We need a folding toy camera quadcopter for our online shop. It's for first-time pilots who want to film the garden and the living room. It should notice obstacles ahead, behind and on both sides, and shoppers should be able to see in the pictures that it has this. Plan for 200,000 a year. It's a cheap product, so parts and assembly minutes matter a lot.

Folded, with any blade protection taken off, it has to fit the 160 x 95 x 85 mm insert in our carton. Ready to fly with protection on, keep it under 320 mm wide. Total mass stays below 130 g, and it carries nothing but its own camera. It runs on one 3.7 V rechargeable cell. The hover budget is 20 W for 0.13 hours, so just under 8 minutes, and it must still climb when the cell is nearly flat. Customers swap the battery without tools and charge it with the micro-USB B cable we already stock. They set the camera by hand, anywhere from level to straight down. Whatever folds must stay open in flight without a separate lock to forget.

Returns are what hurt us: broken blades, wires that came loose in the post, things that arrive dead. The packed product should survive a 1 m drop. People will fly it into walls from every direction, and that shouldn't cost them a blade each time. When a blade does break, they should be able to change it at home with a small screwdriver. It flies indoors, or outdoors on calm, dry days.

The designer's answer:

**What the carton and the cell decide**

Two limits pull against each other. The hover budget wants large rotors, and the carton wants a small bundle. I aim for 100 g. Adding up the pieces gives nearly 115 g, so I size the lift for 115 g, which is 0.28 N a rotor.

A 100 mm rotor sweeps 7,850 mm², and its ideal hover power is about 1.1 W. At 60 mm that becomes 1.8 W. With the same losses, a 20 W hover would then need about 33 W. So the rotors are 100 mm across, and they have to fold.

**Four arms on two levels**

Each arm carries its rotor 70 mm from a vertical hinge. The front pair swings back through 115° and the rear pair forward through 120°. Folded, they overlap along the hull. Side by side on one level, the second pair of 11 mm arms would add 22 mm and make the bundle about 103 mm wide, against 95 allowed. So the front hinges sit 20.8 mm above the rear ones, and the rear blades pass under the front arms.

One-piece rotors lose too. Even turned along the folded arms, they would reach from 78 mm ahead of the hull's middle to 103 mm behind it, 181 mm in all. Each blade therefore swings on its own pin.

The front pods stand on long legs. The rear pods sit low, so the tail rests on two feet under the belly.

**A motor that lies down**

A 20 mm motor standing upright would need a pod at least that tall, and the step between the two levels would grow with it. Laid in the arm, the 7 x 20 mm coreless motor leaves a pod 14.6 mm high. A 9-tooth pinion drives a 36-tooth crown gear, 4:1.

At stall the motor gives 3.7 V / 0.74 ohm x 0.61 mN m/A = 3 mN m. That is about 10 mN m at the rotor after gear losses, and hovering takes an estimated 2.5 mN m at 7,850 rpm. The steel shaft runs in two sintered bushes, one above the gear and one below. The arm's cover closes split saddles on the motor with 0.06 mm of squeeze, which fixes the depth of mesh.

**Blades that give way**

The blades are polypropylene and swing 100° either way, so a strike should fold them before it breaks them, which is to be tested. At 9,500 rpm a 0.34 g blade pulls on its pin with about 9 N (0.00034 kg x 0.026 m x 995² rad²/s²). The 2 mm pin is held at both ends, between hub and cap.

A snap-on loop reaches 63.5 mm from the shaft, beyond the blade tip at 50. A full ring in the same 2 x 2.5 mm section would be 333 mm long and weigh 1.5 g before any spokes, against about 1 g for the whole loop. The loop saves lift but leaves a gap, covered in the check.

**Hinges that click and carry the wires**

A loose pivot would let an arm drift, and a locking screw would be forgotten. Instead, a stamped spring leaf drops off either end of a cam on the arm's root. With a 16 mm span and a 5.8 x 0.3 mm section its rate is 48EI/L³, about 30 N/mm: 9 N at rest and 24 N on the cam. I estimate 115 N mm of hold, or 1.6 N at the pod, against a peak rotor torque of 10 N mm. The ends of the hull's arm windows are the stops.

The motor leads pass through the hinge's 5.6 mm bore, so folding twists them instead of dragging them. The motor's plug measures about 4.5 mm across its corners and goes through ready fitted. Nobody solders inside the hull.

**Camera and obstacle sensing**

The camera turns on two pins between cheeks under the nose. Rubber rings, squeezed from 1.0 to 0.8 mm, hold its angle, and lugs stop it at level and straight down. The ribbon bends at the tilt axis, so its length doesn't change.

Sensors in the hull's flanks would look into arms and blades. A turret puts four infrared emitters 66 mm above the ground, about 20 mm over the front rotors, with one domed receiver on top. It is also easy to see in a picture. It plugs into the main board through eight pins and has no leads to work loose. Two spring hooks hold it.

**A battery that plugs itself in**

The 800 mAh cell slides in from the tail in its own case and meets blade contacts at the front. Tunnel walls, rails and the main board guide it on all sides. A thumb latch at the tail releases it. The micro-USB B socket sits in the case's nose beside the contacts, so the pack charges out of the aircraft. A charger chip behind it gives 0.4 A and reads the cell's thermistor. 800 mAh then takes 2 hours, and a little more for the last few percent.

Full throttle takes about 7.7 A. The cell gives 16 A and the contacts are rated at 10 A.

**Making 200,000**

At this volume nearly every shape is injection moulded. ABS serves for hull, arms, turret and camera; PP for blades and guards, which must flex; PA6 for hubs and pinions; acetal for the crown gears. Walls stay near 1 mm, with draft on the ribs and bosses. Two arm shells, one of each hand, serve all four corners, because diagonal arms are alike. The leaf is stamped from extra-hard 301 spring steel, and the rotor shaft is cold-headed. Motors, bushes, connectors and screws are bought.

**Assembly and repair**

Each arm is finished first. The hub is pressed on over a feeler gauge, which leaves 0.08 mm of float, while the pod is still open. Then come motor, cover, blades and cap. The lower shell takes the Wi-Fi board, nose, camera, main board and leaves. The arms drop on open, the plugs go in, and the upper shell closes the hull with four screws from below. Turret, battery and guards follow.

A customer changes a blade by undoing one hub screw. A motor means opening the arm and the hull, so that is a workshop repair.

**Check against the brief**

- **Folded size:** met, 142 x 81 x 76 mm in 160 x 95 x 85. The front blades lie back along their arms, and one blade of each rear rotor points forward past the nose. The blades don't lock, so a card sleeve round the folded craft must hold them in the insert. It isn't in the model yet.
- **Width ready to fly:** met, 286 mm over the guards against 320.
- **Mass under 130 g:** met on an estimate of nearly 115 g. My own goal of 100 g isn't reached on that count.
- **20 W for 0.13 h at 3.7 V:** to be tested in flight. On paper 5.4 A x 3.7 V = 20 W, and 0.13 h uses 2.6 of the cell's 2.96 Wh, which leaves only 12% for sag and ageing. What the cell gives at 5.4 A before it sinks to 3.5 V has to be worked out.
- **Climb on a nearly flat cell:** to be tested. I estimate 128 g of lift at 3.5 V, only 1.12 times the weight. This is the thinnest margin in the design. Warm windings cut it further: the lift must be recalculated hot, and weight taken off if it falls short.
- **Arms and blades stay open:** met by calculation. The leaves hold the arms, and the spin holds the blades out. The leaf bends to about 1,100 MPa on the cam. Full-hard 301 yields at about 970 MPa, so the strip must be extra hard, ordered with a yield above 1,100 MPa. It still needs a cycling test.
- **Camera range:** met, 0 to 90°.
- **Obstacles on four sides:** there is an emitter for each side. Detection distance is to be tested.
- **Bumps from every direction:** missed. The guards lead the blades sideways, but ahead and behind the blade tips stand 13 to 17 mm beyond them. There the folding blades and the sensors have to help. Before release the guard must become an arc that stands outside the tips on those sides too, which also keeps them off people the craft bumps into. Its ends need spokes of their own: 50 mm of free rail, 2 x 2.5 mm in polypropylene, bends 5 mm under about 0.3 N. How many spokes it takes, and what they weigh, has to be worked out. The model still has the snap-on loop, not this arc. Hover already takes the full 20 W, so the arc's extra grams have to be saved on other pieces.
- **Battery swap, blade change:** met, with a thumb latch and one hub screw.
- **Micro-USB B:** met. Socket and charger sit on the battery's own board, behind a window in the case. After a flight the charger sheds (5 V - 3.5 V) x 0.4 A = 0.6 W, and how warm the case gets is to be tested.
- **1 m packed drop:** to be tested. The turret's hooks and the blades are what I would watch. Their loads have to be worked out first.
- **Loose wires, dead arrivals:** not shown. The plugs have friction locks, whose grip the drop must prove, and each craft needs a powered check before packing.
- **Indoors, or calm, dry days outdoors:** not shown. The breeze it can hold against still needs a sum.
- **Cheap to make:** not costed. Thirty-eight screws are a lot of assembly time. Parts and minutes must be priced before tooling, and screws given up for clips.

design.py (build123d, millimetres) builds the pieces and their assembly, and ends with product, the parts list, where each made piece names the folder of its shop programs. Its other words: bodies: what moves as one, the first standing still; joins: how the copies of a body hold; joints: a tree, each at 0 in the pose drawn; stops: copies that meet at the end of a range; couples: gears, screws, belts and cables; followers: pushed along until they touch; cables: drawn only; order: each copy with the way it comes from, and how far; show: about six seconds of the product at work; bends: pressed aside as the other moves; limbs: a latch, tab or flap that bends as part of its piece; yearly: how many are made in a year; spec: the ratings, loads, sizes and flows of such a product; drives: what moves each axis; tools: tool points with their payload; balances: it walks, flies, swims or balances. Part 1 of 3:

FILE: design.py
"""Folding toy camera quadcopter with an infrared obstacle turret. The nose points to -y, the craft's left side to +x."""
import math
from functools import cache

from build123d import *


WALL, THIN_WALL, COVER_WALL = 0.95, 0.9, 1.05  # hull; arms, turret base and battery; arm covers, sensor head and camera
DRAFT = 1.0
PLAY = 0.2  # running clearance of moulded pieces
GRIP, KNURL_GRIP, CRUSH = 0.04, 0.08, 0.06  # interference of plain seats, of bores that a knurl cuts into, and of the motor's saddles
CEMENT = 0.06  # play of solvent-cemented seats
SEAM = 0.1  # shadow line between two covers
SMALL_SCREW, LARGE_SCREW = 1.4, 1.7
SMALL_PILOT, LARGE_PILOT = 1.1, 1.35
SMALL_CLEAR, LARGE_CLEAR = 1.6, 1.9

# Hull. Plans are half outlines (x, y, corner radius); rows run from nose to tail, but those of NOSE_ROWS from the nose seam forward.
TAIL_Y, BELLY_Z = 62.5, 9.4
FRONT_SEAM, WAIST_SEAM, REAR_SEAM = 39.2, 27.5, 18.9
WAIST_STEP_Y, HIP_STEP_Y, VENT_Y = -1.2, 25, 17
NOSE_SEAM = [(14, -54.4), (26, -47.5), (60, -47.5)]
NOSE_Y = NOSE_SEAM[-1][1]
DECK_ROWS = [(-64, 14.1, 41.9), (-54.4, 14.1, 44.3), (-41, 14.1, 46.3), (-28, 14.2, 47.1), (-14, 14.4, 46.8), (2, 14.6, 45.8), (19, 14, 45.1), (35, 13.4, 44.1), (50, 13.2, 42.7), (66, 11.5, 40.4)]  # y, half width, height
DECK_CHAMFER = 43
SHOULDER_ROWS = [(-64, 41.6, 42.3, 25.6, 40.6), (-54.4, 43.9, 45, 26.2, 43), (-47.5, 45, 46.1, 26.5, 43.8), (-38, 46.2, 47.3, 26.9, 44.3), (-26, 46.7, 47.9, 27.3, 44.3), (-12, 46.3, 47.3, 27.5, 43.8), (6, 45, 45.4, 27.6, 42.4)]  # y, foot, crown, edge x, edge z
SHOULDER_FOOT_X, SHOULDER_CROWN_X = 13.3, 20
SHOULDER_END = [(40, -70), (40, -20.5), (12, 5.5)]
SPINE_PLAN, TAIL_CORNER, TAIL_LEAN = [(20.9, -58), (20.7, 0, 60), (19.4, 30, 60), (18.2, 46, 30)], (15.2, 63.3, 3.5), 7
TAIL_PROFILE = [(-70, 10), (62.2, 10), (62, 26.5), (60.2, 41, 4), (40, 43.7), (40, 60), (-70, 60)]
HIP_LEVELS = [(18, [(16, 26.9), (27.6, 35.9, 1.5), (27.7, 49.3, 1.5), (15.2, 62.6, 1.5)]), (23.2, [(16, 27.1), (27.45, 36, 1.5), (27.55, 49.2, 1.5), (15.1, 62.45, 1.5)]),
              (24.8, [(15.6, 28.3), (26.1, 36.6, 1.5), (26.2, 48.6, 1.5), (14.4, 62.35, 1.5)]), (27, [(12, 33), (16, 38, 1.5), (16, 47, 1.5), (11, 61.5, 1.5)])]
BELLY_LEVELS = [(BELLY_Z, [(14.4, -36.2, 2), (15.3, -18), (15.7, 0), (15.7, 25), (15.7, 36)]), (11.5, [(15.8, -36.9, 2), (16.7, -18), (17.3, 0), (17.3, 25), (17.3, 36)]),
                (18.5, [(16.2, -37.1, 2), (17.1, -18), (20.2, 0), (19.3, 25), (18.8, 36)]), (41, [(16.7, -37.5, 2), (17.6, -18), (20.6, 0), (19.7, 25), (19.2, 36)])]
JAW_ROWS = [(-50, 26.5, 33.7, 4), (-40, 26.9, 31.9, 2.6), (-30, 27.3, 31, 1.5), (2, 27.7, 31, 1.5)]  # y, half width, underside, corner radius
NOSE_ROWS = [(-47, 33.1, 34.2), (-54.4, 33.3, 35.8), (-64, 34.2, 38.2)]  # y, underside of the lamp lobes, underside between them
NOSE_PLAN = [(30, -48.8), (20.5, -57.6, 25), (13, -61.2, 25), (4, -62.5, 30)]
NOSE_BROW, NOSE_RAKE = 41.8, 17
BROW_LINE, BROW_GROOVE = [(25.2, 37.2), (25, 42, 1.5), (21.5, 43.1, 4), (17, 43.1, 3), (12.6, 40.7, 3)], 0.3
LAMP_X, LAMP_Z, LAMP_D, LAMP_FLOOR, LAMP_SEAT = 20.3, 38.5, 7.2, -52.2, -47.9
NOSE_SCREW_X, NOSE_SCREW_Z = 7, 38.2
SCOOP_PLAN = [(13, -56), (12.2, -40.6, 2.5)]
SCOOP_FLOOR, SCOOP_RISE, SCOOP_RIBS, SCOOP_PITCH = 43.7, 3.5, 19, 1.05
TAIL_STEP_Y, TAIL_FLOOR, TAIL_FALL, TAIL_PAD = 35.4, 43.2, 6.8, (7, 9)
GRILLE_PLAN, GRILLE_BARS, GRILLE_PITCH, GRILLE_BAR, GRILLE_Y = [(7.6, TAIL_STEP_Y), (5.9, 50, 1.2)], 5, 2.1, 1, (36.6, 48.6)
RING_X, RING_Y, RING_D, RING_Z = 12.7, 46.3, 8.4, 42.8
GILL, GILL_PITCH, GILL_DEPTH = [(14.6, 22.8), (18.2, 25.4), (18.1, 28.2), (14.5, 25.6)], 4.4, 0.45
TAIL_SLOT_PITCH, TAIL_SLOT_W, TAIL_SLOT_Z = 5.7, 2, (29.4, 36.3)
BUTTON_Y, BUTTON_D, BUTTON_TOP, BUTTON_STOP, BUTTON_TRAVEL, BUTTON_FREE = 26, 7, 44.8, 41, 0.25, 0.3
FOOT_X, FOOT_Y = 12, 29
BODY_SCREWS = [(21.7, -37, FRONT_SEAM), (17.6, 52.5, REAR_SEAM)]  # x, y, seam height
SCREW_FLOOR, SPIGOT = 1.5, 0.6
BELLY_VENT, BELLY_VENT_PITCH, BELLY_VENT_Y = 2.2, 3.3, -32.5

# Arms. The origin is the rotor axis at the arm's lower rim, and x points outward.
ARM_L, CRANK, CRANK_ANGLE = 70, 5.5, 33
ARM_W, ARM_H, ROOT_R, ROOT_Z, ROOT_TOP = 11, 11.8, 5, 3.5, 10
RAMP = (-54, -48)
POD_R, POD_H, POD_FLOOR, POD_WELL = 9.5, 13.5, COVER_WALL, 8.6
BAND_R, BAND_X, BAND_H, WINDOW_W, WINDOW_Z = 9, 1.6, 6.2, 4.6, (2.4, 5.2)
WINDOW_X, FRAME_W, FRAME_OUT = 9.3, 0.9, 0.45
LUG_ANGLE, PEG_X, PEG_Y, PEG_D, EAR_D, EAR_H = 35, -10.8, 5.9, 1.5, 3.6, 2.6
VENTS, VENT_ROW, VENT_W = [(-12.6, 3), (-18, 4), (-23.4, 4)], 2.1, 1.5
ARM_SCREWS = [(-53.3, 5.1), (-34.5, 2.9)]  # x, height of the head's seat
POD_SCREWS = [(-5, 6.4), (-5, -6.4), (5, 6.4)]  # the first two draw the saddles shut on the motor's nose
JOURNAL_D, JOURNAL_BORE, JOURNAL_H = 7.6, 5.6, 3.3  # the bore passes the motor's plug
POST_D, POST_H, PAD_D, EYE_R, LEAD_GAP, ROOT_WALL = 6.8, 2.6, 9.2, 4.5, 3, 1.5
LEAD_WAYS = (245, 125)  # the way the front and the rear leads leave the hinge
GUSSETS = (150, 208)
FRONT_PIVOT, REAR_PIVOT = (21.8, -17, 29), (22, 42, 8.2)
FRONT_OPEN, FRONT_FOLDED, REAR_OPEN, REAR_FOLDED = -25, 90, 30, -90
FRONT_RIGHT_SET = 10
LEG_X, LEG_TOP, LEG_TIP, REAR_FOOT = 5.8, (6.4, 10), (4, 6.6), 2.5

# Arm detents. A leaf's nose drops off either end of a cam on the arm's root, and presses the arm against its stop
# The leaf gives 30 N/mm: 9 N at rest and 24 N on the cam. An open arm holds 115 N mm, which is 1.6 N at its pod and eleven times a rotor's peak torque.
LEAF_L, LEAF_W, LEAF_T, LEAF_SPAN, LEAF_BEND, LEAF_ANGLE, LEAF_LEG = 18, 5.8, 0.3, 16, 1.2, 45, 0.4
LEAF_Z, LEAF_PRELOAD, LEAF_WAYS = ROOT_TOP - 0.1 - LEAF_W, 0.3, (180, 180 + REAR_OPEN + FRONT_OPEN)
LEAF_RISE = (2 * LEAF_BEND + LEAF_T) * (1 - math.cos(math.radians(LEAF_ANGLE))) + LEAF_LEG * math.sin(math.radians(LEAF_ANGLE))
LEAF_ROOT = (2 * LEAF_BEND + LEAF_T) * math.sin(math.radians(LEAF_ANGLE)) + LEAF_LEG * math.cos(math.radians(LEAF_ANGLE))
LEAF_BACK = ROOT_R - LEAF_PRELOAD + LEAF_RISE + LEAF_T
CAM_R, CAM_LEAD = 5.5, 10.7

# Rotor drive
# The motor gives 0.61 mN m/A on 0.74 ohm; cell, protection and contacts add 0.05 ohm for all four, and each switch, shunt and plug 0.03. At 4:1, hovering takes 7850 rpm, 2.5 mN m and 1.25 A a rotor.
# With that sag, full throttle lifts 168 g on a full cell (9500 rpm, 1.8 A a motor), 139 g at 3.7 V and 128 g at 3.5 V, where it lands: 1.47, 1.22 and 1.12 times its weight.
MOTOR_D, MOTOR_L, MOTOR_X, MOTOR_Z, MOTOR_SHAFT = 7, 20, -9, 5.9, 1  # 720 coreless can
SADDLES = [(-9.65, 1.3), (-26.6, 1)]  # x, thickness
COVER_VENTS, COVER_VENT_W = [(-18.4, 13), (-42.5, 9)], 2.4
MODULE, PINION_TEETH, CROWN_TEETH, PINION_SHIFT, BACKLASH = 0.3, 9, 36, 0.3, 0.12
RATIO = CROWN_TEETH / PINION_TEETH
PINION_X, PINION_L, PINION_TIP, PINION_ROOT = -8, 3, 1.72, 1
CROWN_R, CROWN_TIP, CROWN_ROOT, CROWN_HUB = (5.35, 6.1), 1.17, 1.9, (5, 8.98)
SHAFT_D, SHAFT_Z, COLLAR_D, COLLAR_H = 1.5, (1, 15), 2.6, 0.6
GEAR_KNURL, HUB_KNURL = (1.6, 8.2), (1.4, 12.7)  # diameter over the crests, and the height at which each meets the journal
END_FLOAT = 0.08  # between the gear under the upper bush and the hub over it, set by a feeler gauge as the hub is pressed on
BUSH_D, BUSH_L, UPPER_BUSH_Z, LOWER_BUSH_Z = 4, 2, 9, 1.85  # ISO 2795 bush 1.5 x 4 x 2

# Rotors and guards
HUB_L, HUB_W, HUB_NECK, PIN_X, PIN_D = 18.6, 6.6, 4.2, 6.1, 2
HUB_Z = (POD_H - 1 + END_FLOAT - (UPPER_BUSH_Z - CROWN_HUB[1]), 15, 16.3, 18.5, 19.8)
EYE_D, EYE_H = 5.4, 2
BLADE_Z = (HUB_Z[2] + HUB_Z[3]) / 2
BLADE_ROWS = [(3.9, 5.6, -7.6, 25), (14, 5.2, -6.7, 23), (24.1, 4.7, -5.7, 19.5), (34.2, 4.1, -4.5, 16), (44.3, 3.4, -3.3, 13)]  # x, leading edge, trailing edge, pitch
BLADE_PLAN = [(3.6, -2.6), (10.3, -7, 12), (24, -6.2), (41, -5), (44, -2.6, 1.6), (44, 2.7, 1.6), (41, 5), (11, 5.5, 15), (4.3, 4.2, 1.6), (3.6, 1.5)]
BLADE_EDGE, BLADE_THICK, BLADE_CAMBER, BLADE_FOLD = 0.6, (1, 1, 0.9, 0.85, 0.85), 0.012, 100
TEARDROP, TEARDROP_TOP = [(4.1, -2.5, 0.9), (10.4, 0, 1.1), (4.1, 2.5, 0.9)], 1.6
RAIL_PATH = [(-3, 0.1), (15, 1.5), (30, 3.4), (44, 5.9), (52, 8.8), (57.5, 13.5), (60.5, 18.8)]
GUARD_REACH, RAIL_W, RAIL_H, RAIL_ROOT, RAIL_END, BRIDGE_HALF, BRIDGE_Z = 63.5, 2, 2.5, 11.4, 9, 5.6, 20
CLIP_WALL, CLIP_H, CLIP_WRAP, TAB_X, TAB_W = 2, 3.4, 112, 16.5, 5.6
NUB_ANGLE, NUB_W, NUB_H, NUB_DEEP, CLIP_PINCH = 104, 2.4, 1.6, 0.85, 0.3  # the jaws are moulded closer than the pod is wide, and pull off with about 15 N

# Turret
TURRET_HALF, TURRET_Y, SOCKET_FLOOR, BASE_TOP = 12.8, (-16.2, 19.3), 43.6, 53.3
STEP_HALF, STEP_Y, STEP_TOP, NECK_Y, NECK_D = 9.7, (-11.5, 15.5), 57, 2, 11.5
HEAD_HALF, HEAD_Y, HEAD_Z, HEAD_R = 11.6, (-5, 15.3), (59.6, 72.8), 3
HEAD_SEAM = sum(HEAD_Z) / 2
HOOD_Y, HOOD_OUT, PORT_Y, PORT_D, PORT_OUT, LED_D = (-7, -4.2), 0.6, 4.6, 5, 1.5, 3
HEAD_POSTS, DOWEL_D = [(-6.5, 11), (6.5, -0.8)], 1.4
DOME_D, DOME_TOP = 4.4, 76.3
GRIP_Y, GRIP_W = 6, 6
HOOK_Y, HOOK_W, HOOK_X, HOOK_BARB, HOOK_ROOT = 9, 5, (5.85, 7.5), 0.75, 55.4  # each blade bends 1.1% and presses with 4.5 N
TURRET_SCREW_Y, TURRET_PEG_Y, BOARD_PINS = 5.8, -1.9, [(-5.2, 1.2), (5.4, 8)]
HEADER_Y, HEADER, HEADER_PITCH, HEADER_PIN, HEADER_BITE = 1.8, (8, 4, 2), 2, 0.5, 3.6  # 2 x 4 stacking header of 2 mm pitch
TURRET_NETS = "E4 E1 +3V3 GND E3 GND IR E2"  # its pins in pairs from -x, the rear one first
TURRET_BOARD_Z, THIN_BOARD = 62.2, 0.8

# Camera. Its origin is the tilt axis, and it looks down.
CAMERA_Y, CAMERA_Z = -50, 16
CAMERA_HALF, CAMERA_DEEP, CAMERA_BACK, CAMERA_SEAM, CAMERA_FACE, LENS_X, LENS_D = 10.6, 8.4, 12.3, -5.5, -9.2, -4.8, 6.4
CAMERA_FLOOR = CAMERA_FACE + 1.2 * COVER_WALL
CHEEK_SCREW_X, CHEEK_SEAT, CHEEK_FLAT = 14.1, -6, -5
CHEEK_X, CHEEK_D, CHEEK_BORE, CAP_X, AXLE_D = (11.5, 12.5, 12.65, 16.5), 14.8, 12.6, (15, 17.4, 18.6), 3
CAMERA_RING, RING_GAP = (AXLE_D, 1), 0.8  # bore and cord, squeezed 20% between case and cheek
STOP_R, STOP_D, CAMERA_TILT = 4.4, 1.6, 90
BRACKET_Z, BRACKET_T, BRACKET_Y, BRACKET_SCREW = 31.3, 1.2, (-53, -37.7), (7.5, -39.8)
RIBBON_W, RIBBON_WAY, RIBBON_Y = 7, 75, -36.6  # width of its slot, its lean from the upright where it leaves the tilt axis, and the belly's wall

# Battery and boards
PACK_HALF, PACK_Z, PACK_CAP, TAB_HALF = 13.5, (15, 25.3), 1.1, 8
ARROW = [(0.9, 14.2), (0.9, 18.2), (2, 18.2), (0.1, 21)]
PACK_Y, PACK_SEAM, PACK_LEAD, BULKHEAD_Y = -6.9, 19.5, 0.6, 6.1
PACK_VENT, PACK_VENT_X, PACK_VENT_PITCH = (1.8, 14.6), ((2, 4.9, 7.8), (1.5, 4.5, 10.2)), 16  # slots that cool the cell, in tray and lid, clear of the rails and ramps
CELL, CELL_HEAD, CELL_Y = (24, 50, 7), 3, 35.4  # cell 702450 with its protection circuit ahead of it; the case leaves 1 in width and 1.4 for swelling
LATCH_Y, LATCH_Z, LATCH_HALF, BARB_Y, BARB_H, LATCH_LIFT = 34, (10.6, 12.6), 4, 38, 0.9, 3.5
LATCH_ROOT = TAIL_Y - PACK_CAP - 1
TUNNEL_X, TUNNEL_Y, GUIDE_L, RAIL_X, ROOF_X, PACK_END_PLAY = 13.55, (26, 30, 50), 10, 9.6, 7.6, 0.35
BOARD_HALF, BOARD_Y, BOARD_Z, BOARD_T, BOARD_SCREW = 14.5, (-27, 38), PACK_Z[1] + PLAY, 0.8, (11.5, -9)  # the board is the roof of the battery tunnel
BOARD_TOP, BOARD_CORNER = BOARD_Z + BOARD_T, 1.2
PACK_BOARD, PACK_BOARD_Z, PACK_BOARD_Y = (23, 12), 17.3, (PACK_Y + THIN_WALL + BULKHEAD_Y) / 2
POWER_X, POWER_Y, POWER_PITCH, POWER_Z, POWER_H, USB_X = -5, PACK_Y - 3, 2.5, 19.7, 3.2, 6  # 2.5 mm blade connector
MOTOR_SOCKETS, MOTOR_PLUG, MOTOR_PITCH = [(11.6, -23.6), (-11.6, -23.6), (11.6, 34.6), (-11.6, 34.6)], (5, 5.6, 2.3), 2.2
LAMP_SOCKETS, WIFI_SOCKET, BAROMETER = [(4.8, -16.2), (-4.8, -16.2)], (0, -23), (9.8, 18)
TURRET_SOCKET_H = 17  # elevated socket of 2 mm pitch
PICO_PITCH, PICO_W, PICO_H = 1.25, 3.7, 4.7  # Molex PicoBlade 53398
SWITCH_H, PLUNGER_H, PLUNGER_D, FOAM = 3.5, 13.5, 3.4, (8, 5, 3, 0.8)  # tactile switch 6 x 6 x 17
WIFI, WIFI_AT = (26, 17, 1), (0, -24, 12)

CUT, KEEP = Mode.SUBTRACT, Mode.INTERSECT
ALONG_X = Plane.YZ  # sketches in (y, z), heights along x
ALONG_Y = Plane.XZ  # sketches in (x, z), heights along -y


def tan(degrees):
    return math.tan(math.radians(degrees))


def polar(r, degrees, centre=(0, 0)):
    return centre[0] + r * math.cos(math.radians(degrees)), centre[1] + r * math.sin(math.radians(degrees))


def both(half):
    """The whole outline from its +x half, counter-clockwise."""
    return [*half, *((-p[0], *p[1:]) for p in reversed(half))]


def oblong(x0, x1, y0, y1, r=0):
    return [(x0, y0, r), (x1, y0, r), (x1, y1, r), (x0, y1, r)]


def inset(points, by):
    """A counter-clockwise outline moved inward, with concentric corners."""
    moved = []
    for a, b, c in zip([points[-1], *points], points, [*points[1:], points[0]]):
        u, v = (Vector(*b[:2]) - Vector(*a[:2])).normalized(), (Vector(*c[:2]) - Vector(*b[:2])).normalized()
        shift = Vector(-u.Y - v.Y, u.X + v.X) * (by / (1 + u.dot(v)))
        r = max(b[2] - math.copysign(1, u.cross(v).Z) * by, 0.2) if len(b) > 2 and b[2] else 0
        moved.append((b[0] + shift.X, b[1] + shift.Y, r))
    return moved


def outline(points, height=0, on=Plane.XY):
    """A closed wire through (u, v) or (u, v, corner radius)."""
    corners = []
    for a, b, c in zip([points[-1], *points], points, [*points[1:], points[0]]):
        here = Vector(b[0], b[1], height)
        u, v = (Vector(a[0], a[1], height) - here).normalized(), (Vector(c[0], c[1], height) - here).normalized()
        r, half = b[2] if len(b) > 2 else 0, math.radians(u.get_angle(v)) / 2
        corners.append([here + u * (r / math.tan(half)), here + (u + v).normalized() * (r / math.sin(half) - r), here + v * (r / math.tan(half))] if r else [here])
    corners = [[on.from_local_coords(p) for p in corner] for corner in corners]
    edges = []
    for corner, following in zip(corners, [*corners[1:], corners[0]]):
        if len(corner) > 1:
            edges.append(Edge.make_three_point_arc(*corner))
        if (following[0] - corner[-1]).length > 1e-6:
            edges.append(Edge.make_line(corner[-1], following[0]))
    return Wire(edges)


def stack(levels, on=Plane.XY, ruled=True):
    """A loft through (height, outline) levels."""
    return Solid.make_loft([outline(points, height, on) for height, points in levels], ruled)


def prism(points, start, end, draft=0, on=Plane.XY):
    """An outline extruded from start to end, narrowing by the draft."""
    if draft:
        return stack([(start, points), (end, inset(points, abs(end - start) * tan(draft)))], on)
    return Solid.extrude(Face(outline(points, start, on)), on.z_dir * (end - start))


def block(x0, x1, y0, y1, z0, z1, draft=0):
    return prism(oblong(min(x0, x1), max(x0, x1), min(y0, y1), max(y0, y1)), z0, z1, draft)


def peg(u, v, d, start, end, draft=0, on=Plane.XY):
    """A round boss or hole of diameter d at start, narrowing by the draft."""
    base = Plane(on.from_local_coords((u, v, start)), z_dir=on.z_dir * math.copysign(1, end - start))
    length = abs(end - start)
    return Solid.make_cone(d / 2, d / 2 - length * tan(draft), length, base) if draft else Solid.make_cylinder(d / 2, length, base)


def turned(profile, u=0, v=0, on=Plane.XY):
    """A profile of (radius, height, corner radius) revolved about the normal of a plane."""
    origin = on.from_local_coords((u, v, 0))
    return Solid.revolve(Face(outline(profile, 0, Plane(origin, x_dir=on.x_dir, z_dir=-on.y_dir))), 360, Axis(origin, on.z_dir))


def pilot(u, v, d, mouth, end, on=Plane.XY, lead=0.3):
    """A cored hole with a lead-in chamfer at its mouth."""
    way, r = math.copysign(1, end - mouth), d / 2
    return turned([(0, mouth), (r + lead, mouth), (r, mouth + way * lead), (r - abs(end - mouth) * tan(0.5) * (abs(end - mouth) > 4), end), (0, end)], u, v, on)


def pair(shape):
    """A feature and its mirror image on the other side."""
    return [shape, shape.mirror(Plane.YZ)]


def mirrored(piece):
    """The same piece in the other hand."""
    with BuildPart() as other:
        add(piece)
        mirror(about=Plane.XZ, mode=Mode.REPLACE)
    return other.part


def deck(drop=0.0):
    """All that lies under the deck and its two chamfers."""
    fall = lambda half, z: z - drop * 1.75 - (26 - half) * tan(DECK_CHAMFER)
    return stack([(-y, both([(26, 5), (26, fall(half, z)), (half - drop * 0.8, z - drop, 1.5)])) for y, half, z in DECK_ROWS], ALONG_Y, ruled=False)


def shoulder(w):
    """The left shoulder, w inside its skin."""
    wires = []
    for y, foot, crown, x, z in SHOULDER_ROWS:
        points = [(SHOULDER_FOOT_X, y, foot - w * 1.1), (SHOULDER_CROWN_X, y, crown - w), (x - w, y, z - w * 0.6), (x - w + 0.25, y, 32), (SHOULDER_FOOT_X - 0.5, y, 32)]
        wires.append(Wire([Edge.make_three_point_arc(*points[:3]), *(Edge.make_line(a, b) for a, b in zip(points[2:], [*points[3:], points[0]]))]))
    return Solid.make_loft(wires) & prism(inset(both(SHOULDER_END), w), FRONT_SEAM - 8, 52, 3)


def turret_plan(half, front, rear):
    return [(half, front, half), (half, rear, 1.5), (-half, rear, 1.5), (-half, front, half)]


def scoop(w):
    """The recess in the bonnet, grown by w."""
    y = SCOOP_PLAN[1][1]
    floor = [(y + 5, SCOOP_FLOOR - w - 5 * tan(SCOOP_RISE)), (y + 5, 55), (y - 20, 55), (y - 20, SCOOP_FLOOR - w + 20 * tan(SCOOP_RISE))]
    return prism(inset(both(SCOOP_PLAN), -w - 0.3), 50, 41, 3) & prism(floor, -20, 20, on=ALONG_X)


def tail_floor(y):
    return TAIL_FLOOR - (y - TAIL_STEP_Y) * tan(TAIL_FALL)


def over_tail(drop):
    """All that lies above the tail's lower deck, sunk by drop."""
    return prism([(30, tail_floor(30) - drop), (66, tail_floor(66) - drop), (66, 52), (30, 52)], -30, 30, on=ALONG_X)


def tail_flank(w):
    """What is taken off the tail beside its raised middle pad, grown by w."""
    top, foot_x = (x - w * 0.4 for x in TAIL_PAD)
    return stack([(-y, [(foot_x, tail_floor(y) - w), (30, tail_floor(y) - w), (30, 52), (top, 52), (top, tail_floor(y) + 1.4 - w)]) for y in (TAIL_STEP_Y - w, 66)], ALONG_Y)


@cache
def upper_form(w):
    """Spine, shoulders and hips, w inside the skin."""
    with BuildPart() as form:
        x, y, r = TAIL_CORNER
        add(stack([(17 + rise, inset(both([*SPINE_PLAN, (x, y - rise * tan(TAIL_LEAN - 1.3), r)]), w + rise * tan(1.3))) for rise in (0, 33)]))
        add(deck(w), mode=KEEP)
        add(prism(inset(TAIL_PROFILE, w), -30, 30, on=ALONG_X), mode=KEEP)
        add(pair(tail_flank(w)), mode=CUT)
        if w:
            add(block(-10, 10, TAIL_STEP_Y - w - 0.1, GRILLE_PLAN[1][1] + w, 50, 36) & over_tail(w + 0.05), mode=CUT)
        add(pair(shoulder(w)))
        add(stack([(z - w * (0, 0.4, 0.9, 1)[k], inset(both(plan), w * (1, 1, 0.6, 0.6)[k])) for k, (z, plan) in enumerate(HIP_LEVELS)]))
        add(scoop(w), mode=CUT)
        add(prism(inset(turret_plan(TURRET_HALF, *TURRET_Y), -PLAY / 2 - w), SOCKET_FLOOR - w, 50, -DRAFT), mode=CUT)
    return form.part


def under_seam(upper):
    """All that lies below the rim of the upper or of the lower shell."""
    step = [(HIP_STEP_Y + 0.6, REAR_SEAM), (HIP_STEP_Y, WAIST_SEAM)] if upper else [(HIP_STEP_Y, REAR_SEAM), (VENT_Y, WAIST_SEAM)]
    gap = SEAM * upper
    return prism([(-90, -30), (90, -30), (90, REAR_SEAM), *step, (WAIST_STEP_Y + 1.2 + gap, WAIST_SEAM), (WAIST_STEP_Y + gap, FRONT_SEAM), (-90, FRONT_SEAM)], -60, 60, on=ALONG_X)


def behind_nose(gap=0.0):
    return prism(inset(both([*NOSE_SEAM, (60, 90)]), gap), FRONT_SEAM - 0.1, 70)


def pack_mouth():
    """The opening in the tail that the battery's end fills."""
    return prism(inset(pack_face(), -PLAY), -TAIL_Y + 4, -TAIL_Y - 3, on=ALONG_Y)


def pack_face():
    return both([(TAB_HALF - 0.2, BELLY_Z), (TAB_HALF, PACK_Z[0]), (PACK_HALF + 0.5, PACK_Z[0], 0.6), (PACK_HALF + 0.7, REAR_SEAM), (PACK_HALF, PACK_Z[1], 1.5)])


def tail_slots(start, end):
    return [prism(oblong(x - TAIL_SLOT_W / 2, x + TAIL_SLOT_W / 2, *TAIL_SLOT_Z, 0.9), -start, -end, on=ALONG_Y) for x in (-TAIL_SLOT_PITCH, 0, TAIL_SLOT_PITCH)]


def at_hinge(shape, pivot, angle):
    """A feature drawn along x from a hinge's axis, turned to its direction in the hull."""
    return shape.moved(Location(pivot, (0, 0, angle)))


def make_upper_shell():
    with BuildPart() as inside:
        for (x, y, z), lead_way in zip((FRONT_PIVOT, REAR_PIVOT), LEAD_WAYS):  # hinge sockets, slotted for the motor leads on a side that bears no load
            mouth, r = z + ROOT_TOP + PLAY, (JOURNAL_D + PLAY) / 2
            bore = turned([(0, mouth), (r + 0.3, mouth), (r, mouth + 0.4), (r - 0.09, mouth + 11), (0, mouth + 11)], x, y)
            slot = at_hinge(block(0, 7, -1.2, 1.2, mouth - 1, mouth + 11, DRAFT), (x, y, 0), lead_way)
            add(pair(peg(x, y, 2 * r + 2, mouth, mouth + 10, -0.5).cut(bore, slot)))
        for angle in GUSSETS:  # the front sockets take the legs' landing load; these ribs and the next also keep the detent leaves down
            add(pair(at_hinge(block(4.4, 8, -0.5, 0.5, 20, ROOT_TOP + PLAY, 0.5), FRONT_PIVOT, angle)))
        add(pair(at_hinge(block(4.2, LEAF_BACK + 0.5, -0.6, 0.6, 34, ROOT_TOP + PLAY, 0.5), REAR_PIVOT, LEAF_WAYS[1])))
        for x, y, z in BODY_SCREWS:
            add(pair(peg(x, y, 3.6, z - SPIGOT, z + 11, -DRAFT)))
        end = BOARD_Y[1] + 0.3
        ramp = [(end - 2, BOARD_TOP + 0.05), (end, BOARD_TOP + 0.05), (end, BOARD_Z - 0.05), (end + 1.2, BOARD_Z - 0.05), (end + 6, BOARD_Z + 3), (end + 6, 46), (end - 2, 46)]
        add(pair(block(ROOF_X - 0.6, ROOF_X + 0.6, end - 1.3, end + 5.8, 45, BOARD_Z - 1, 0.5) & prism(ramp, 0, 20, on=ALONG_X)))  # ramps that hold the board's end down, and lead the battery in under it
        add([block(-13.6, 13.6, y - 0.45, y + 0.45, SOCKET_FLOOR, SOCKET_FLOOR - 2.8, 0.5) for y in (HOOK_Y - HOOK_W / 2 - 0.9, HOOK_Y + HOOK_W / 2 + 0.9)])  # ribs under the turret's catches
        add(peg(0, BUTTON_Y, BUTTON_D + 2.3, BUTTON_STOP, 48, -DRAFT))
        add(upper_form(WALL / 2), mode=KEEP)
    with BuildPart() as shell:
        add(upper_form(0))
        add(pair(turned([(0, 38), (RING_D / 2 + 0.3, 38), (RING_D / 2, RING_Z, 0.6), (0, RING_Z)], RING_X, RING_Y)))
        add(upper_form(WALL), mode=CUT)
        add(pair(peg(RING_X, RING_Y, RING_D - 1.9, 37, RING_Z - 1.4, 2.5)), mode=CUT)
        add(under_seam(True), mode=CUT)
        add(block(-40, 40, -70, NOSE_Y + 1, FRONT_SEAM - 0.05, 60).cut(behind_nose(SEAM)), mode=CUT)
        add(inside.part)
        add([hole for x, y, z in BODY_SCREWS for hole in pair(pilot(x, y, LARGE_PILOT, z - SPIGOT, z + 6.2))], mode=CUT)
        # ribs across the back of the scoop
        with Locations((0, SCOOP_PLAN[1][1])), GridLocations(SCOOP_PITCH, 0, SCOOP_RIBS, 1):
            add(prism([(-0.2, -0.4), (0.2, -0.4), (0.42, 0.45), (-0.42, 0.45)], SCOOP_FLOOR - 0.3, 46.1, 0.5))
        # gills, tail grille with its standing bars, ringed bosses and tail slots
        skin = deck(GILL_DEPTH / 1.75)
        add([gill for k in range(3) for gill in pair(prism([(x - 0.15 * k, y + k * GILL_PITCH) for x, y in GILL], 37, 46).cut(skin))], mode=CUT)
        bars = [prism(oblong(x - GRILLE_BAR / 2, x + GRILLE_BAR / 2, TAIL_STEP_Y - 1, GRILLE_Y[1], 0.4), 40, 47) for x in ((k - GRILLE_BARS // 2) * GRILLE_PITCH for k in range(GRILLE_BARS))]
        add((prism(both(GRILLE_PLAN), 40, 46) & over_tail(-0.05)).cut(*bars), mode=CUT)
        with GridLocations(GRILLE_PITCH, 0, GRILLE_BARS - 1, 1):
            add(block((GRILLE_BAR - GRILLE_PITCH) / 2, (GRILLE_PITCH - GRILLE_BAR) / 2, GRILLE_Y[0], GRILLE_Y[1] - 0.6, 39, 46), mode=CUT)
        add(pair(turned([(0.8, RING_Z + 2), (0.8, RING_Z - 0.15), (2.5, RING_Z - 0.15), (2.5, RING_Z - 0.4), (3.3, RING_Z - 0.4), (3.3, RING_Z + 2)], RING_X, RING_Y)), mode=CUT)
        add([*tail_slots(57, 65), pack_mouth(), pilot(0, BUTTON_Y, BUTTON_D + PLAY + 0.15, BUTTON_STOP, 50, lead=0.4)], mode=CUT)
        # the floor of the turret's seat: a funnel that centres the board's socket, two catches for the hooks, and a window at each end
        mouth = header_way(PLAY / 2)
        add(stack([(SOCKET_FLOOR - WALL - 0.1, inset(mouth, -0.6)), (SOCKET_FLOOR - WALL + 0.5, mouth), (SOCKET_FLOOR + 1, mouth)]), mode=CUT)
        add(pair(block(HOOK_X[0] - HOOK_BARB - 0.4, HOOK_X[1] - HOOK_BARB + 0.02, HOOK_Y - HOOK_W / 2 - PLAY, HOOK_Y + HOOK_W / 2 + PLAY, SOCKET_FLOOR - 2, SOCKET_FLOOR + 1)), mode=CUT)
        add([prism(both(plan), SOCKET_FLOOR - 2, SOCKET_FLOOR + 1) for plan in ([(4, -13.2), (9, -9), (10.6, -2.4)], [(10.6, 13.6), (10.6, 17.4)])], mode=CUT)
    return shell.part


def header_way(gap):
    """The outline of the turret's connector, grown by gap."""
    return inset(oblong(-HEADER[0] / 2, HEADER[0] / 2, HEADER_Y - HEADER[1] / 2, HEADER_Y + HEADER[1] / 2), -gap)


@cache
def lower_form(w):
    """Belly, jaws and hips, w inside the skin."""
    hip = both(HIP_LEVELS[0][1])
    with BuildPart() as form:
        add(stack([(z + w * (1, 0.4, 0.2, 1)[k], inset(both(plan), w * (0.6, 1.05, 1.05, 1)[k])) for k, (z, plan) in enumerate(BELLY_LEVELS)]))
        add(stack([(BELLY_Z + w, inset(hip, 0.7 + w * 0.9)), (BELLY_Z + 0.9 + w * 0.5, inset(hip, 0.17 + w)), (REAR_SEAM + 0.5 + w, inset(hip, w))]))
        jaws = stack([(-y + (w if k == 0 else 0), both([(half - 0.2 - w, z + w * 1.1, r - w * 0.9), (half - w, 41.5 + w)])) for k, (y, half, z, r) in enumerate(JAW_ROWS)], ALONG_Y)
        add(jaws & prism(inset(both(SHOULDER_END), w + 0.3), 44, 28, DRAFT))
        add(prism(oblong(-13.5 + w, 13.5 - w, NOSE_Y + 0.4 + w, -36), 36, BRACKET_Z + w, DRAFT))
    return form.part


def arm_place(pivot, angle, hand):
    """Where a left arm lies when it points along angle; hand is the side of its crank."""
    return Location(pivot, (0, 0, angle)) * Location((ARM_L, -hand * CRANK, 0))


def arm_window(pivot, opened, folded, hand):
    """The gap in the hull that an arm swings in. Its two ends are the arm's stops."""
    plan = arm_plan()
    swung = lambda angle, points: [(*tuple((arm_place(pivot, angle, hand) * Location((x, hand * y, 0))).position)[:2], *r) for x, y, *r in points]
    outer = swung(opened, [plan[0][:2], plan[1][:2], (-45, -ARM_W / 2)])
    inner = swung(folded, [(-45, ARM_W / 2), plan[-2], polar(4, 180 - CRANK_ANGLE, plan[-2]), (-ARM_L, CRANK)])
    return prism(inset([*outer, (pivot[0] + 30, pivot[1]), *inner][::hand], 0.03), pivot[2] + ROOT_Z - 0.3, pivot[2] + ROOT_TOP + 1, -0.5)


def air_inlets(start, end):
    """Two windows in the belly's front wall, behind the camera. They cool the Wi-Fi module, and one passes the ribbon."""
    return pair(prism(oblong(0.9, 9, CAMERA_Z - 2.5, CAMERA_Z + 9.5, 1.2), -start, -end, on=ALONG_Y))


def leaf_seat(base):
    """Two corner posts with ledges, for the ends of a detent leaf that lies across x."""
    back, half, end = LEAF_BACK, LEAF_SPAN / 2, LEAF_L / 2 + 0.1
    plan = [(back + 1.1, half), (back + 1.1, end + 1.1), (3.2, end + 1.1), (3.2, end), (back - 1, end), (back - 1, half)]
    post = prism(plan, ROOT_TOP - PLAY, base, -0.5)
    return [post, post.mirror(Plane.XZ)]


def leaf_room():
    """The room for the leaf between those posts, with a lead-in."""
    room = lambda grow: oblong(LEAF_BACK - 1.3, LEAF_BACK + grow, -LEAF_L / 2 - 0.1 - grow, LEAF_L / 2 + 0.1 + grow)
    return stack([(LEAF_Z, room(0)), (ROOT_TOP - 1, room(0.045)), (ROOT_TOP + 1, room(0.8))])


def make_lower_shell():
    floor, hinges = BELLY_Z + WALL / 2, list(zip((FRONT_PIVOT, REAR_PIVOT), LEAF_WAYS))
    with BuildPart() as inside:
        # battery tunnel: side walls that carry the board, rails under the pack, and two end stops. Walls, rails and board centre the pack's nose within 0.2 before it meets the blades.
        guide, rail = PACK_Y + GUIDE_L, PACK_Z[0] - 0.05
        add(pair(block(TUNNEL_X, TUNNEL_X + 1.3, *TUNNEL_Y[:2], floor, BOARD_Z, 0.5)))
        add(pair(block(TUNNEL_X, TUNNEL_X + 1.2, TUNNEL_Y[1] - 2, TUNNEL_Y[2], floor, PACK_Z[0] + 2.2, 0.5)))
        add(pair(prism([(TUNNEL_X, PACK_Y - 1), (TUNNEL_X + 1.3, PACK_Y - 1), (TUNNEL_X + 1.3, guide), (TUNNEL_X + 2.3, guide + 3), (TUNNEL_X + 1, guide + 3), (TUNNEL_X, guide)], floor, BOARD_Z, 0.5)))
        add(pair(block(RAIL_X - 0.6, RAIL_X + 0.6, BARB_Y, TAIL_Y - 0.7, floor, rail, 0.5)))
        add(pair(block(RAIL_X - 0.6, RAIL_X + 0.6, PACK_Y - 0.5, guide + 5, floor, rail, 0.5).cut(prism([(guide, rail), (guide + 6, rail - 2), (guide + 6, 20), (guide, 20)], 0, 20, on=ALONG_X))))
        add(pair(block(RAIL_X - 0.6, TUNNEL_X + 0.5, PACK_Y - 1.2, PACK_Y + 0.03, floor, PACK_Z[0] + 2, 0.5)))
        add(pair(peg(*BOARD_SCREW, 3.4, BOARD_Z, floor, -0.5)))
        add(pair(block(9.4, 10.4, WIFI_AT[1] - 7, WIFI_AT[1] + 7, floor, WIFI_AT[2])))
        # bulkhead for the nose screws, and bosses for the camera bracket
        add(block(-11, 11, NOSE_Y + SEAM, NOSE_Y + 1.4, 33.4, NOSE_SCREW_Z + 2, 0.5).cut(block(-3.5, 3.5, NOSE_Y - 1, NOSE_Y + 2, 36, 42, -DRAFT)))
        add(pair(peg(*BRACKET_SCREW, 3.6, BRACKET_Z + 4.7, BRACKET_Z + 0.5, -DRAFT)))
        for (x, y, z), base in zip(BODY_SCREWS, (32, floor)):
            add(pair(peg(x, y, 5.5, z, base, -0.5)))
        for pivot, angle in hinges:
            add([half for post in leaf_seat(BELLY_Z - pivot[2]) for half in pair(at_hinge(post, pivot, angle) & lower_form(WALL / 2))])
            add(pair(at_hinge(leaf_room(), pivot, angle)), mode=CUT)
    with BuildPart() as shell:
        add(lower_form(0))
        add(pair(foot(0)))
        add(lower_form(WALL), mode=CUT)
        add(under_seam(False), mode=KEEP)
        add(block(-40, 40, -70, NOSE_Y + SEAM, 20, 50), mode=CUT)
        add(pair(arm_window(FRONT_PIVOT, FRONT_OPEN, FRONT_FOLDED, 1)) + pair(arm_window(REAR_PIVOT, REAR_OPEN, REAR_FOLDED, -1)), mode=CUT)
        add(inside.part)
        add(pair(foot(WALL)), mode=CUT)
        for (x, y, z), base in ((FRONT_PIVOT, 31.5), (REAR_PIVOT, floor)):  # hollow hinge posts on their thrust pads
            pad, top = z + ROOT_Z, z + ROOT_Z + POST_H
            add(pair(turned([(0, base), (PAD_D / 2 + 0.05, base), (PAD_D / 2, pad), (POST_D / 2, pad), (POST_D / 2, top - 0.4), (POST_D / 2 - 0.4, top), (0, top)], x, y)))
            add(pair(peg(x, y, POST_D - 2.2, base - 1, top - WALL, DRAFT)), mode=CUT)
        for x, y, z in BODY_SCREWS:
            seat = z - SPIGOT - SCREW_FLOOR
            add(pair(peg(x, y, 3.5, seat, z - 11, -0.5)) + pair(peg(x, y, LARGE_CLEAR, seat - 1, z)) + pair(peg(x, y, 3.7, z - SPIGOT, z + 1, -3)), mode=CUT)
        add(pair(peg(*BOARD_SCREW, 1.9, BELLY_Z - 0.1, BOARD_Z - 9, 0.5)), mode=CUT)
        add(pair(pilot(*BOARD_SCREW, LARGE_PILOT, BOARD_Z, BOARD_Z - 8)) + pair(pilot(*BRACKET_SCREW, LARGE_PILOT, BRACKET_Z, BRACKET_Z + 4.7)), mode=CUT)
        notch = [(NOSE_SCREW_X - 0.95, NOSE_SCREW_Z - 0.95, 0.9), (NOSE_SCREW_X + 0.95, NOSE_SCREW_Z - 0.95, 0.9), (NOSE_SCREW_X + 1.05, 42), (NOSE_SCREW_X - 1.05, 42)]
        add(pair(prism(notch, -NOSE_Y - 2, -NOSE_Y + 1, on=ALONG_Y)), mode=CUT)
        add(pack_mouth(), mode=CUT)
        # thumb opening with a ramp for the battery's latch, its catch, air inlets and belly vents
        sill = BELLY_Z + WALL
        add(prism([(BARB_Y + 4, 8), (TAIL_Y - 2, 8), (TAIL_Y - 2, 11), (BARB_Y + 2.8, 11), (BARB_Y + 2.8, sill + 0.1), (BARB_Y + 4, sill - 0.55)], -TAB_HALF - PLAY, TAB_HALF + PLAY, on=ALONG_X), mode=CUT)
        add(block(-LATCH_HALF - 0.4, LATCH_HALF + 0.4, LATCH_Y, BARB_Y + PACK_END_PLAY, 8, 11), mode=CUT)
        add([*air_inlets(RIBBON_Y - 2, RIBBON_Y + 2), prism(oblong(-4.5, 4.5, NOSE_Y + 2.5, RIBBON_Y - 1.5, 1), BRACKET_Z - 1, BRACKET_Z + 2)], mode=CUT)
        rows = [BELLY_VENT_Y + k * BELLY_VENT_PITCH for k in range(28)]
        add([block(-8.6, 8.6, y - BELLY_VENT / 2, y + BELLY_VENT / 2, 8, 11) for y in rows[:20] if abs(y - PACK_Y) > 1.5], mode=CUT)
        add([vent for y in rows[:6] + rows[13:16] + rows[21:] for vent in pair(block(10.8, 13.2, y - BELLY_VENT / 2, y + BELLY_VENT / 2, 8, 11))], mode=CUT)
    return shell.part

def foot(w):
    """One of the two skids under the belly."""
    return stack([(w, inset(oblong(FOOT_X - 1.6, FOOT_X + 1.6, FOOT_Y - 1.5, FOOT_Y + 4, 1.3), w)), (BELLY_Z + 0.4 + w, inset(oblong(FOOT_X - 2, FOOT_X + 2, FOOT_Y - 8, FOOT_Y + 4.6, 1.3), w))])


@cache
def nose_form(w):
    """The nose with its two lamp lobes, w inside the skin."""
    wires = []
    for (y, lobe, arch), (_, foot_z, crown, x, z) in zip(NOSE_ROWS, SHOULDER_ROWS[2::-1]):
        y, x = y + w * (y > -50), x - w
        half = [(13 + w * 0.3, arch + w * 1.1), (17.5 + w * 0.3, lobe + w * 1.1), (21.5, lobe + w * 1.1), (x - 1.4 + w * 0.3, lobe + 1.3 + w * 0.7), (x + 0.1, lobe + 4.4), (x, z - w * 0.6), (SHOULDER_CROWN_X, crown - w), (14.2, foot_z + 0.35 - w)]
        ring = [Vector(u, y, v) for u, v in both(half)]
        spans = [(0, 1), (1, 2), (2, 3, 4), (4, 5), (5, 6, 7), (7, 8), (8, 9, 10), (10, 11), (11, 12, 13), (13, 14), (14, 15), (15, 0)]
        wires.append(Wire([(Edge.make_line if len(span) == 2 else Edge.make_three_point_arc)(*(ring[k] for k in span)) for span in spans]))
    return Solid.make_loft(wires) & behind_face(w * 1.2)


def behind_face(w):
    """All that lies w or more behind the nose's raked face."""
    plan = inset([*((-p[0], *p[1:]) for p in NOSE_PLAN), *NOSE_PLAN[::-1], (30, -30), (-30, -30)], w)
    back = lambda by: [(x, y + by, r) for x, y, r in plan]
    return stack([(31, back((NOSE_BROW - 31) * tan(NOSE_RAKE))), (NOSE_BROW, plan), (49, back(2))])


def make_nose():
    with BuildPart() as inside:
        add(pair(peg(LAMP_X, LAMP_Z, LAMP_D + 2, -LAMP_FLOOR - WALL, 62, -DRAFT, ALONG_Y)))
        add(pair(peg(LAMP_X, LAMP_Z, LED_D + 1.9, -LAMP_SEAT, -LAMP_FLOOR, -DRAFT, ALONG_Y)))
        add(pair(peg(NOSE_SCREW_X, NOSE_SCREW_Z, 3.5, -NOSE_Y - SEAM, 63, -0.5, ALONG_Y)))
        add(nose_form(WALL / 2), mode=KEEP)
    with BuildPart() as nose:
        add(nose_form(0))
        add(nose_form(WALL), mode=CUT)
        add([behind_nose(), block(-40, 40, NOSE_Y, 0, 20, 50)], mode=CUT)
        add(inside.part)
        add(pair(turned([(0, -LAMP_FLOOR), (LAMP_D / 2, -LAMP_FLOOR), (LAMP_D / 2, 1.2 - LAMP_FLOOR), (LAMP_D / 2 + 0.5, 64), (0, 64)], LAMP_X, LAMP_Z, ALONG_Y)), mode=CUT)
        add(pair(peg(LAMP_X, LAMP_Z, LED_D, 46, 54, on=ALONG_Y)), mode=CUT)
        # the line under the brow, which runs down round the lamps
        brow = both([(BROW_LINE[0][0], 30), *BROW_LINE[1:]])
        groove = prism(brow, 49, 66, on=ALONG_Y).cut(prism(inset(brow, BROW_GROOVE), 48, 67, on=ALONG_Y), block(-30, 30, -70, -40, 20, BROW_LINE[0][1]))
        add(groove.cut(behind_face(BROW_GROOVE)), mode=CUT)
        add(pair(pilot(NOSE_SCREW_X, NOSE_SCREW_Z, LARGE_PILOT, -NOSE_Y - SEAM, -NOSE_Y + 8, ALONG_Y)), mode=CUT)
    return nose.part


def make_lamp_lens():
    r = (LAMP_D - CEMENT) / 2
    with BuildPart() as lens:
        add(turned([(0, 0), (r - 0.3, 0), (r, 0.3), (r, 1.1), (1.7, 1.3), (1.6, 2), (1, 2), (0.9, 1.7), (0, 1.9)]))
    return lens.part


def make_power_button():
    seat, flange, r, bore = BOARD_TOP + SWITCH_H + PLUNGER_H, BUTTON_STOP - BUTTON_FREE, BUTTON_D / 2, (PLUNGER_D + PLAY / 2) / 2
    with BuildPart() as button:  # it sits over the switch's tall plunger, which keeps it upright while the hull is closed
        add(turned([(0, seat), (bore, seat), (bore + 0.04, flange - 0.6), (bore + 0.4, flange - 1), (r + 0.9, flange - 1), (r + 0.9, flange), (r, flange), (r - 0.06, BUTTON_TOP, 0.5), (0, BUTTON_TOP)]))
        add(turned(oblong(1.5, 2.1, BUTTON_TOP - 0.2, BUTTON_TOP + 1)).cut(block(-0.9, 0.9, -3, 0, BUTTON_TOP - 1, BUTTON_TOP + 2)), mode=CUT)
        add(block(-0.3, 0.3, -2.4, 0, BUTTON_TOP - 0.2, BUTTON_TOP + 1), mode=CUT)
    return button.part


def arm_plan():
    """The beam with its cranked root and its flare into the pod, counter-clockwise from the root's outer corner."""
    half, pivot, slant = ARM_W / 2, (-ARM_L, CRANK), math.radians(CRANK_ANGLE)
    end = polar(ROOT_R, 180 - CRANK_ANGLE, pivot)
    bend = lambda side: -ARM_L + (side * ROOT_R - (side * half - CRANK) * math.cos(slant)) / math.sin(slant)
    return [(*polar(ROOT_R, 270 - CRANK_ANGLE, end), ROOT_R - 0.1), (bend(-1), -half, 8), (-9.5, -half, 8), (-4, -half - 1.6), (-4, half + 1.6), (-9.5, half, 8), (bend(1), half, 4), (*polar(ROOT_R, 90 - CRANK_ANGLE, end), ROOT_R - 0.1)]


def arm_underside(lift=0.0, depth=40):
    """All that lies below the arm's lower rim, raised by lift."""
    return prism([(-95, -depth), (30, -depth), (30, lift), (RAMP[1] + lift * 0.3, lift), (RAMP[0] + lift * 0.3, ROOT_Z + lift), (-95, ROOT_Z + lift)], -30, 30, on=ALONG_Y)


@cache
def arm_form(w):
    """Beam and pod, w inside the skin."""
    plan, r = inset(arm_plan(), w), 1.6 - w
    rim = [(ARM_H - w - r + r * math.sin(math.radians(a)), inset(plan, 0.18 + r - r * math.cos(math.radians(a)))) for a in (0, 30, 60, 90)]
    crown = Solid.make_loft([outline(points, z) for z, points in rim])
    ramp = prism([(-40, ROOT_TOP - w), (-3.5, ROOT_TOP - w), (3.5, ARM_H + 0.4 - w), (3.5, 20), (-40, 20)], -25, 25, on=ALONG_Y)
    with BuildPart() as form:
        add(stack([(-w, inset(plan, -w * tan(DRAFT))), rim[0]]))
        add(crown)
        add(ramp.moved(Location((RAMP[1] - 1.5, 0, 0), (0, 0, -40))), mode=CUT)
        add(turned([(0, -w), (POD_R - w, -w), (POD_R - w - 0.22, POD_H - w, 2.6 - w), (POD_WELL / 2 + w, POD_H - w), (POD_WELL / 2 + w - 0.2, POD_H - 1 - w), (0, POD_H - 1 - w)]))
    return form.part


def saddle(x, thick, base, top, seat=MOTOR_D - CRUSH, half=ARM_W / 2):
    """A rib across the arm with a round seat for the motor."""
    return block(x - thick / 2 - 0.04, x + thick / 2 + 0.04, -half, half, base, top, 0.5).cut(peg(0, MOTOR_Z, seat, x - 1, x + 1, on=ALONG_X))


def root_doublers(gap=0.0):
    """The thickened side walls between the hinge eye and the beam, grown by gap."""
    return block(-ARM_L - 1, RAMP[1], -10, 15, -1, ARM_H + 1, 0.5).cut(prism(inset(arm_plan(), ROOT_WALL - 0.05 + gap), -2, ARM_H + 2, 0.5), block(-90, -ARM_L + 1, CRANK - 1, 20, -5, 20))


def at_jaws(shape):
    """A feature drawn on the x axis, turned to where each of the guard's jaws ends."""
    jaw = shape.rotate(Axis.Z, NUB_ANGLE)
    return [jaw, jaw.mirror(Plane.XZ)]


def detent_cam():
    """The raised track on the root's round end. The leaf's nose stands beyond one end of it when the arm is open, and beyond the other when it is folded."""
    first, last = LEAF_WAYS[0] - FRONT_FOLDED + CAM_LEAD, LEAF_WAYS[0] - FRONT_OPEN - CAM_LEAD
    at = lambda r, angle: polar(r, angle, (-ARM_L, CRANK))
    flanks = [at(EYE_R - 0.3, first - 11), at(CAM_R + 0.4, first + 3), at(9, first + 20), at(9, last - 20), at(CAM_R + 0.4, last - 3), at(EYE_R - 0.3, last + 11), at(0, 0)]
    return peg(-ARM_L, CRANK, 2 * CAM_R + 0.06, ROOT_Z, ROOT_TOP - 0.1, 0.5) & prism(flanks, ROOT_Z - 1, ROOT_TOP, 0.5)


def window_frame():
    """The raised frame round the pod's window."""
    half = WINDOW_W / 2 + FRAME_W
    return peg(BAND_X, 0, 2 * (BAND_R + FRAME_OUT), 0, BAND_H + 1, DRAFT) & block(POD_R - 0.3, 20, -half, half, WINDOW_Z[0] - FRAME_W, BAND_H, DRAFT)


@cache
def arm_shell():
    roof, journal = ARM_H - THIN_WALL + 0.3, ROOT_TOP + JOURNAL_H
    with BuildPart() as inside:
        add([root_doublers(), peg(-ARM_L, CRANK, 2 * EYE_R, 0, ROOT_TOP, -0.5)])
        add([peg(x, y, 3.1, 0, POD_H, -0.5) for x, y in POD_SCREWS])
        add([saddle(x, thick, ARM_H, MOTOR_Z + 0.2) for x, thick in SADDLES])  # the motor's saddles, and its two end stops
        add([saddle(MOTOR_X + 0.45, 0.9, ARM_H, MOTOR_Z + 0.2, 4.4), saddle(MOTOR_X - MOTOR_L - 0.65, 0.9, ARM_H, MOTOR_Z + 0.2, 5.2)])
        add(arm_form(THIN_WALL / 2), mode=KEEP)
    with BuildPart() as arm:
        add(arm_form(0))
        add([peg(BAND_X, 0, 2 * BAND_R, 0, BAND_H, DRAFT), window_frame()])  # the band that the guard clips round
        for side in (1, -1):
            add(turned([(0, BAND_H - 1), (1.4, BAND_H - 1), (1.3, 10), (1, 10.3), (0, 10.3)], *polar(POD_R - 0.75, side * LUG_ANGLE)))
            add(turned([(0, 0), (PEG_D / 2, 0), (PEG_D / 2 - 0.08, 8.9), (0.4, 9.2), (0, 9.2)], PEG_X, side * PEG_Y))
        add(turned([(0, ROOT_TOP - 0.5), (JOURNAL_D / 2, ROOT_TOP - 0.5), (JOURNAL_D / 2 - 0.03, journal - 0.3), (JOURNAL_D / 2 - 0.3, journal), (0, journal)], -ARM_L, CRANK))
        add(detent_cam())
        add(arm_form(THIN_WALL), mode=CUT)
        add(inside.part)
        add(block(WINDOW_X, POD_R + 3, -WINDOW_W / 2, WINDOW_W / 2, *WINDOW_Z), mode=CUT)
        # notches for the guard's nubs, bush seat and screw bosses
        add(at_jaws(block(POD_R - 2, POD_R + 1, -NUB_W / 2, NUB_W / 2, -1, NUB_H)), mode=CUT)
        add(peg(0, 0, BUSH_D + 2, UPPER_BUSH_Z, POD_H - 1.5, -DRAFT))
        for (x, seat), top in zip(ARM_SCREWS, (ROOT_TOP - 0.5, roof)):
            add(peg(x, 0, 3.1, seat + COVER_WALL, top, -0.5))
            add(pilot(x, 0, SMALL_PILOT, seat + COVER_WALL, seat + 7.8), mode=CUT)
        add([pilot(x, y, SMALL_PILOT, 0, 4, lead=0.2) for x, y in POD_SCREWS], mode=CUT)
        add([pilot(0, 0, BUSH_D - GRIP, UPPER_BUSH_Z, UPPER_BUSH_Z + BUSH_L), peg(0, 0, SHAFT_D + 0.7, UPPER_BUSH_Z, POD_H)], mode=CUT)
        # the hinge eye, the gap that the leads are laid in, and the journal's bore
        add(pilot(-ARM_L, CRANK, POST_D + PLAY, ROOT_Z, ROOT_TOP - THIN_WALL), mode=CUT)
        add(at_hinge(block(0, EYE_R + 1, -LEAD_GAP / 2, LEAD_GAP / 2, 0, ROOT_TOP - THIN_WALL, 0.5), (-ARM_L, CRANK, 0), -CRANK_ANGLE), mode=CUT)
        add(peg(-ARM_L, CRANK, JOURNAL_BORE, journal + 0.1, ROOT_TOP - 2, -0.5), mode=CUT)
        add(arm_underside(), mode=CUT)
        add([prism(oblong(x - length / 2, x + length / 2, y - VENT_W / 2, y + VENT_W / 2, 0.65), ARM_H - THIN_WALL - 0.2, ARM_H + 1) for x, length in VENTS for y in (VENT_ROW, -VENT_ROW)], mode=CUT)
        add(peg(-6.1, 0, 1, POD_H - 0.1, POD_H + 1), mode=CUT)
    return arm.part


def make_arm_shell_a():
    return arm_shell()


def make_arm_shell_b():
    return mirrored(arm_shell())


def leg(length, w):
    share = length / (FRONT_PIVOT[2] - POD_FLOOR)
    tip = [a + (b - a) * max(share, 0.4) for a, b in zip(LEG_TOP, LEG_TIP)]
    section = lambda x, deep, wide: inset(oblong(x - deep / 2, x + deep / 2, -wide / 2, wide / 2, deep / 2 - 0.3), w)
    return stack([(-POD_FLOOR - length + w * 1.1, section(LEG_X + 0.5 * share, *tip)), (-POD_FLOOR + 0.9 + w, section(LEG_X, *LEG_TOP))])


@cache
def arm_cover(leg_length):
    with BuildPart() as cover:
        # the strip between the arm's walls, with outlets for the motor's cooling air
        add(prism(inset(arm_plan(), THIN_WALL + 0.15), 0, ROOT_Z + COVER_WALL))
        add(arm_underside(COVER_WALL), mode=KEEP)
        add([arm_underside(), block(PEG_X + 1, 5, -10, 10, -1, 5), root_doublers(0.2), peg(-ARM_L, CRANK, 2 * EYE_R + 2, 0, ROOT_TOP)], mode=CUT)
        add([block(x - length / 2, x + length / 2, y - COVER_VENT_W / 2, y + COVER_VENT_W / 2, -1, 2) for x, length in COVER_VENTS for y in (VENT_ROW, -VENT_ROW)], mode=CUT)
        # pod floor with its locating rim, and the two ears that locate on the shell's pegs
        add([peg(0, 0, 2 * POD_R, 0, -POD_FLOOR, 4), peg(BAND_X, 0, 2 * BAND_R, 0, -POD_FLOOR, 4), block(PEG_X - 1.5, -7, -PEG_Y, PEG_Y, 0, -POD_FLOOR)])
        rim = POD_R - THIN_WALL - 0.1
        add(turned([(rim - 1.1, 0), (rim, 0), (rim - 0.05, 0.7), (rim - 0.3, 1), (rim - 1.05, 1)]) & block(-2.8, 2.6, -10, 10, -1, 3))
        for side in (1, -1):
            add(peg(PEG_X, side * PEG_Y, EAR_D, 0, -POD_FLOOR, 4))
            add(peg(PEG_X, side * PEG_Y, EAR_D, 0, EAR_H, DRAFT).cut(peg(PEG_X, side * PEG_Y, PEG_D + PLAY / 2, 0, 3), block(PEG_X - 3, PEG_X + 3, 0, side * (ARM_W / 2 + 0.35), 0, 3)))
        add(leg(leg_length, 0))
        add(leg(leg_length, COVER_WALL), mode=CUT)
        # bush seat, the lower halves of both motor saddles, and screw seats
        add(peg(0, 0, BUSH_D + 2, LOWER_BUSH_Z + BUSH_L, -0.5, -DRAFT))
        add([pilot(0, 0, BUSH_D - GRIP, LOWER_BUSH_Z + BUSH_L, LOWER_BUSH_Z), peg(0, 0, 2.8, LOWER_BUSH_Z + 0.5, 0)], mode=CUT)
        add([saddle(x, thick, base, MOTOR_Z - 1, half=ARM_W / 2 - THIN_WALL - 0.2) for (x, thick), base in zip(SADDLES, (-0.5, 0.5))])
        add([peg(x, y, SMALL_CLEAR, -POD_FLOOR, 1) for x, y in POD_SCREWS], mode=CUT)
        for x, seat in ARM_SCREWS:
            add(peg(x, 0, 5.2, seat + COVER_WALL, -1, -0.5).cut(arm_underside(COVER_WALL / 2)))
            add([peg(x, 0, 3, seat, -1, -0.5), peg(x, 0, SMALL_CLEAR, seat - 1, seat + 2)], mode=CUT)
    return cover.part


def make_front_cover_a():
    return arm_cover(FRONT_PIVOT[2] - POD_FLOOR)


def make_front_cover_b():
    return mirrored(make_front_cover_a())


def make_rear_cover_a():
    return arm_cover(REAR_FOOT)


def make_rear_cover_b():
    return mirrored(make_rear_cover_a())
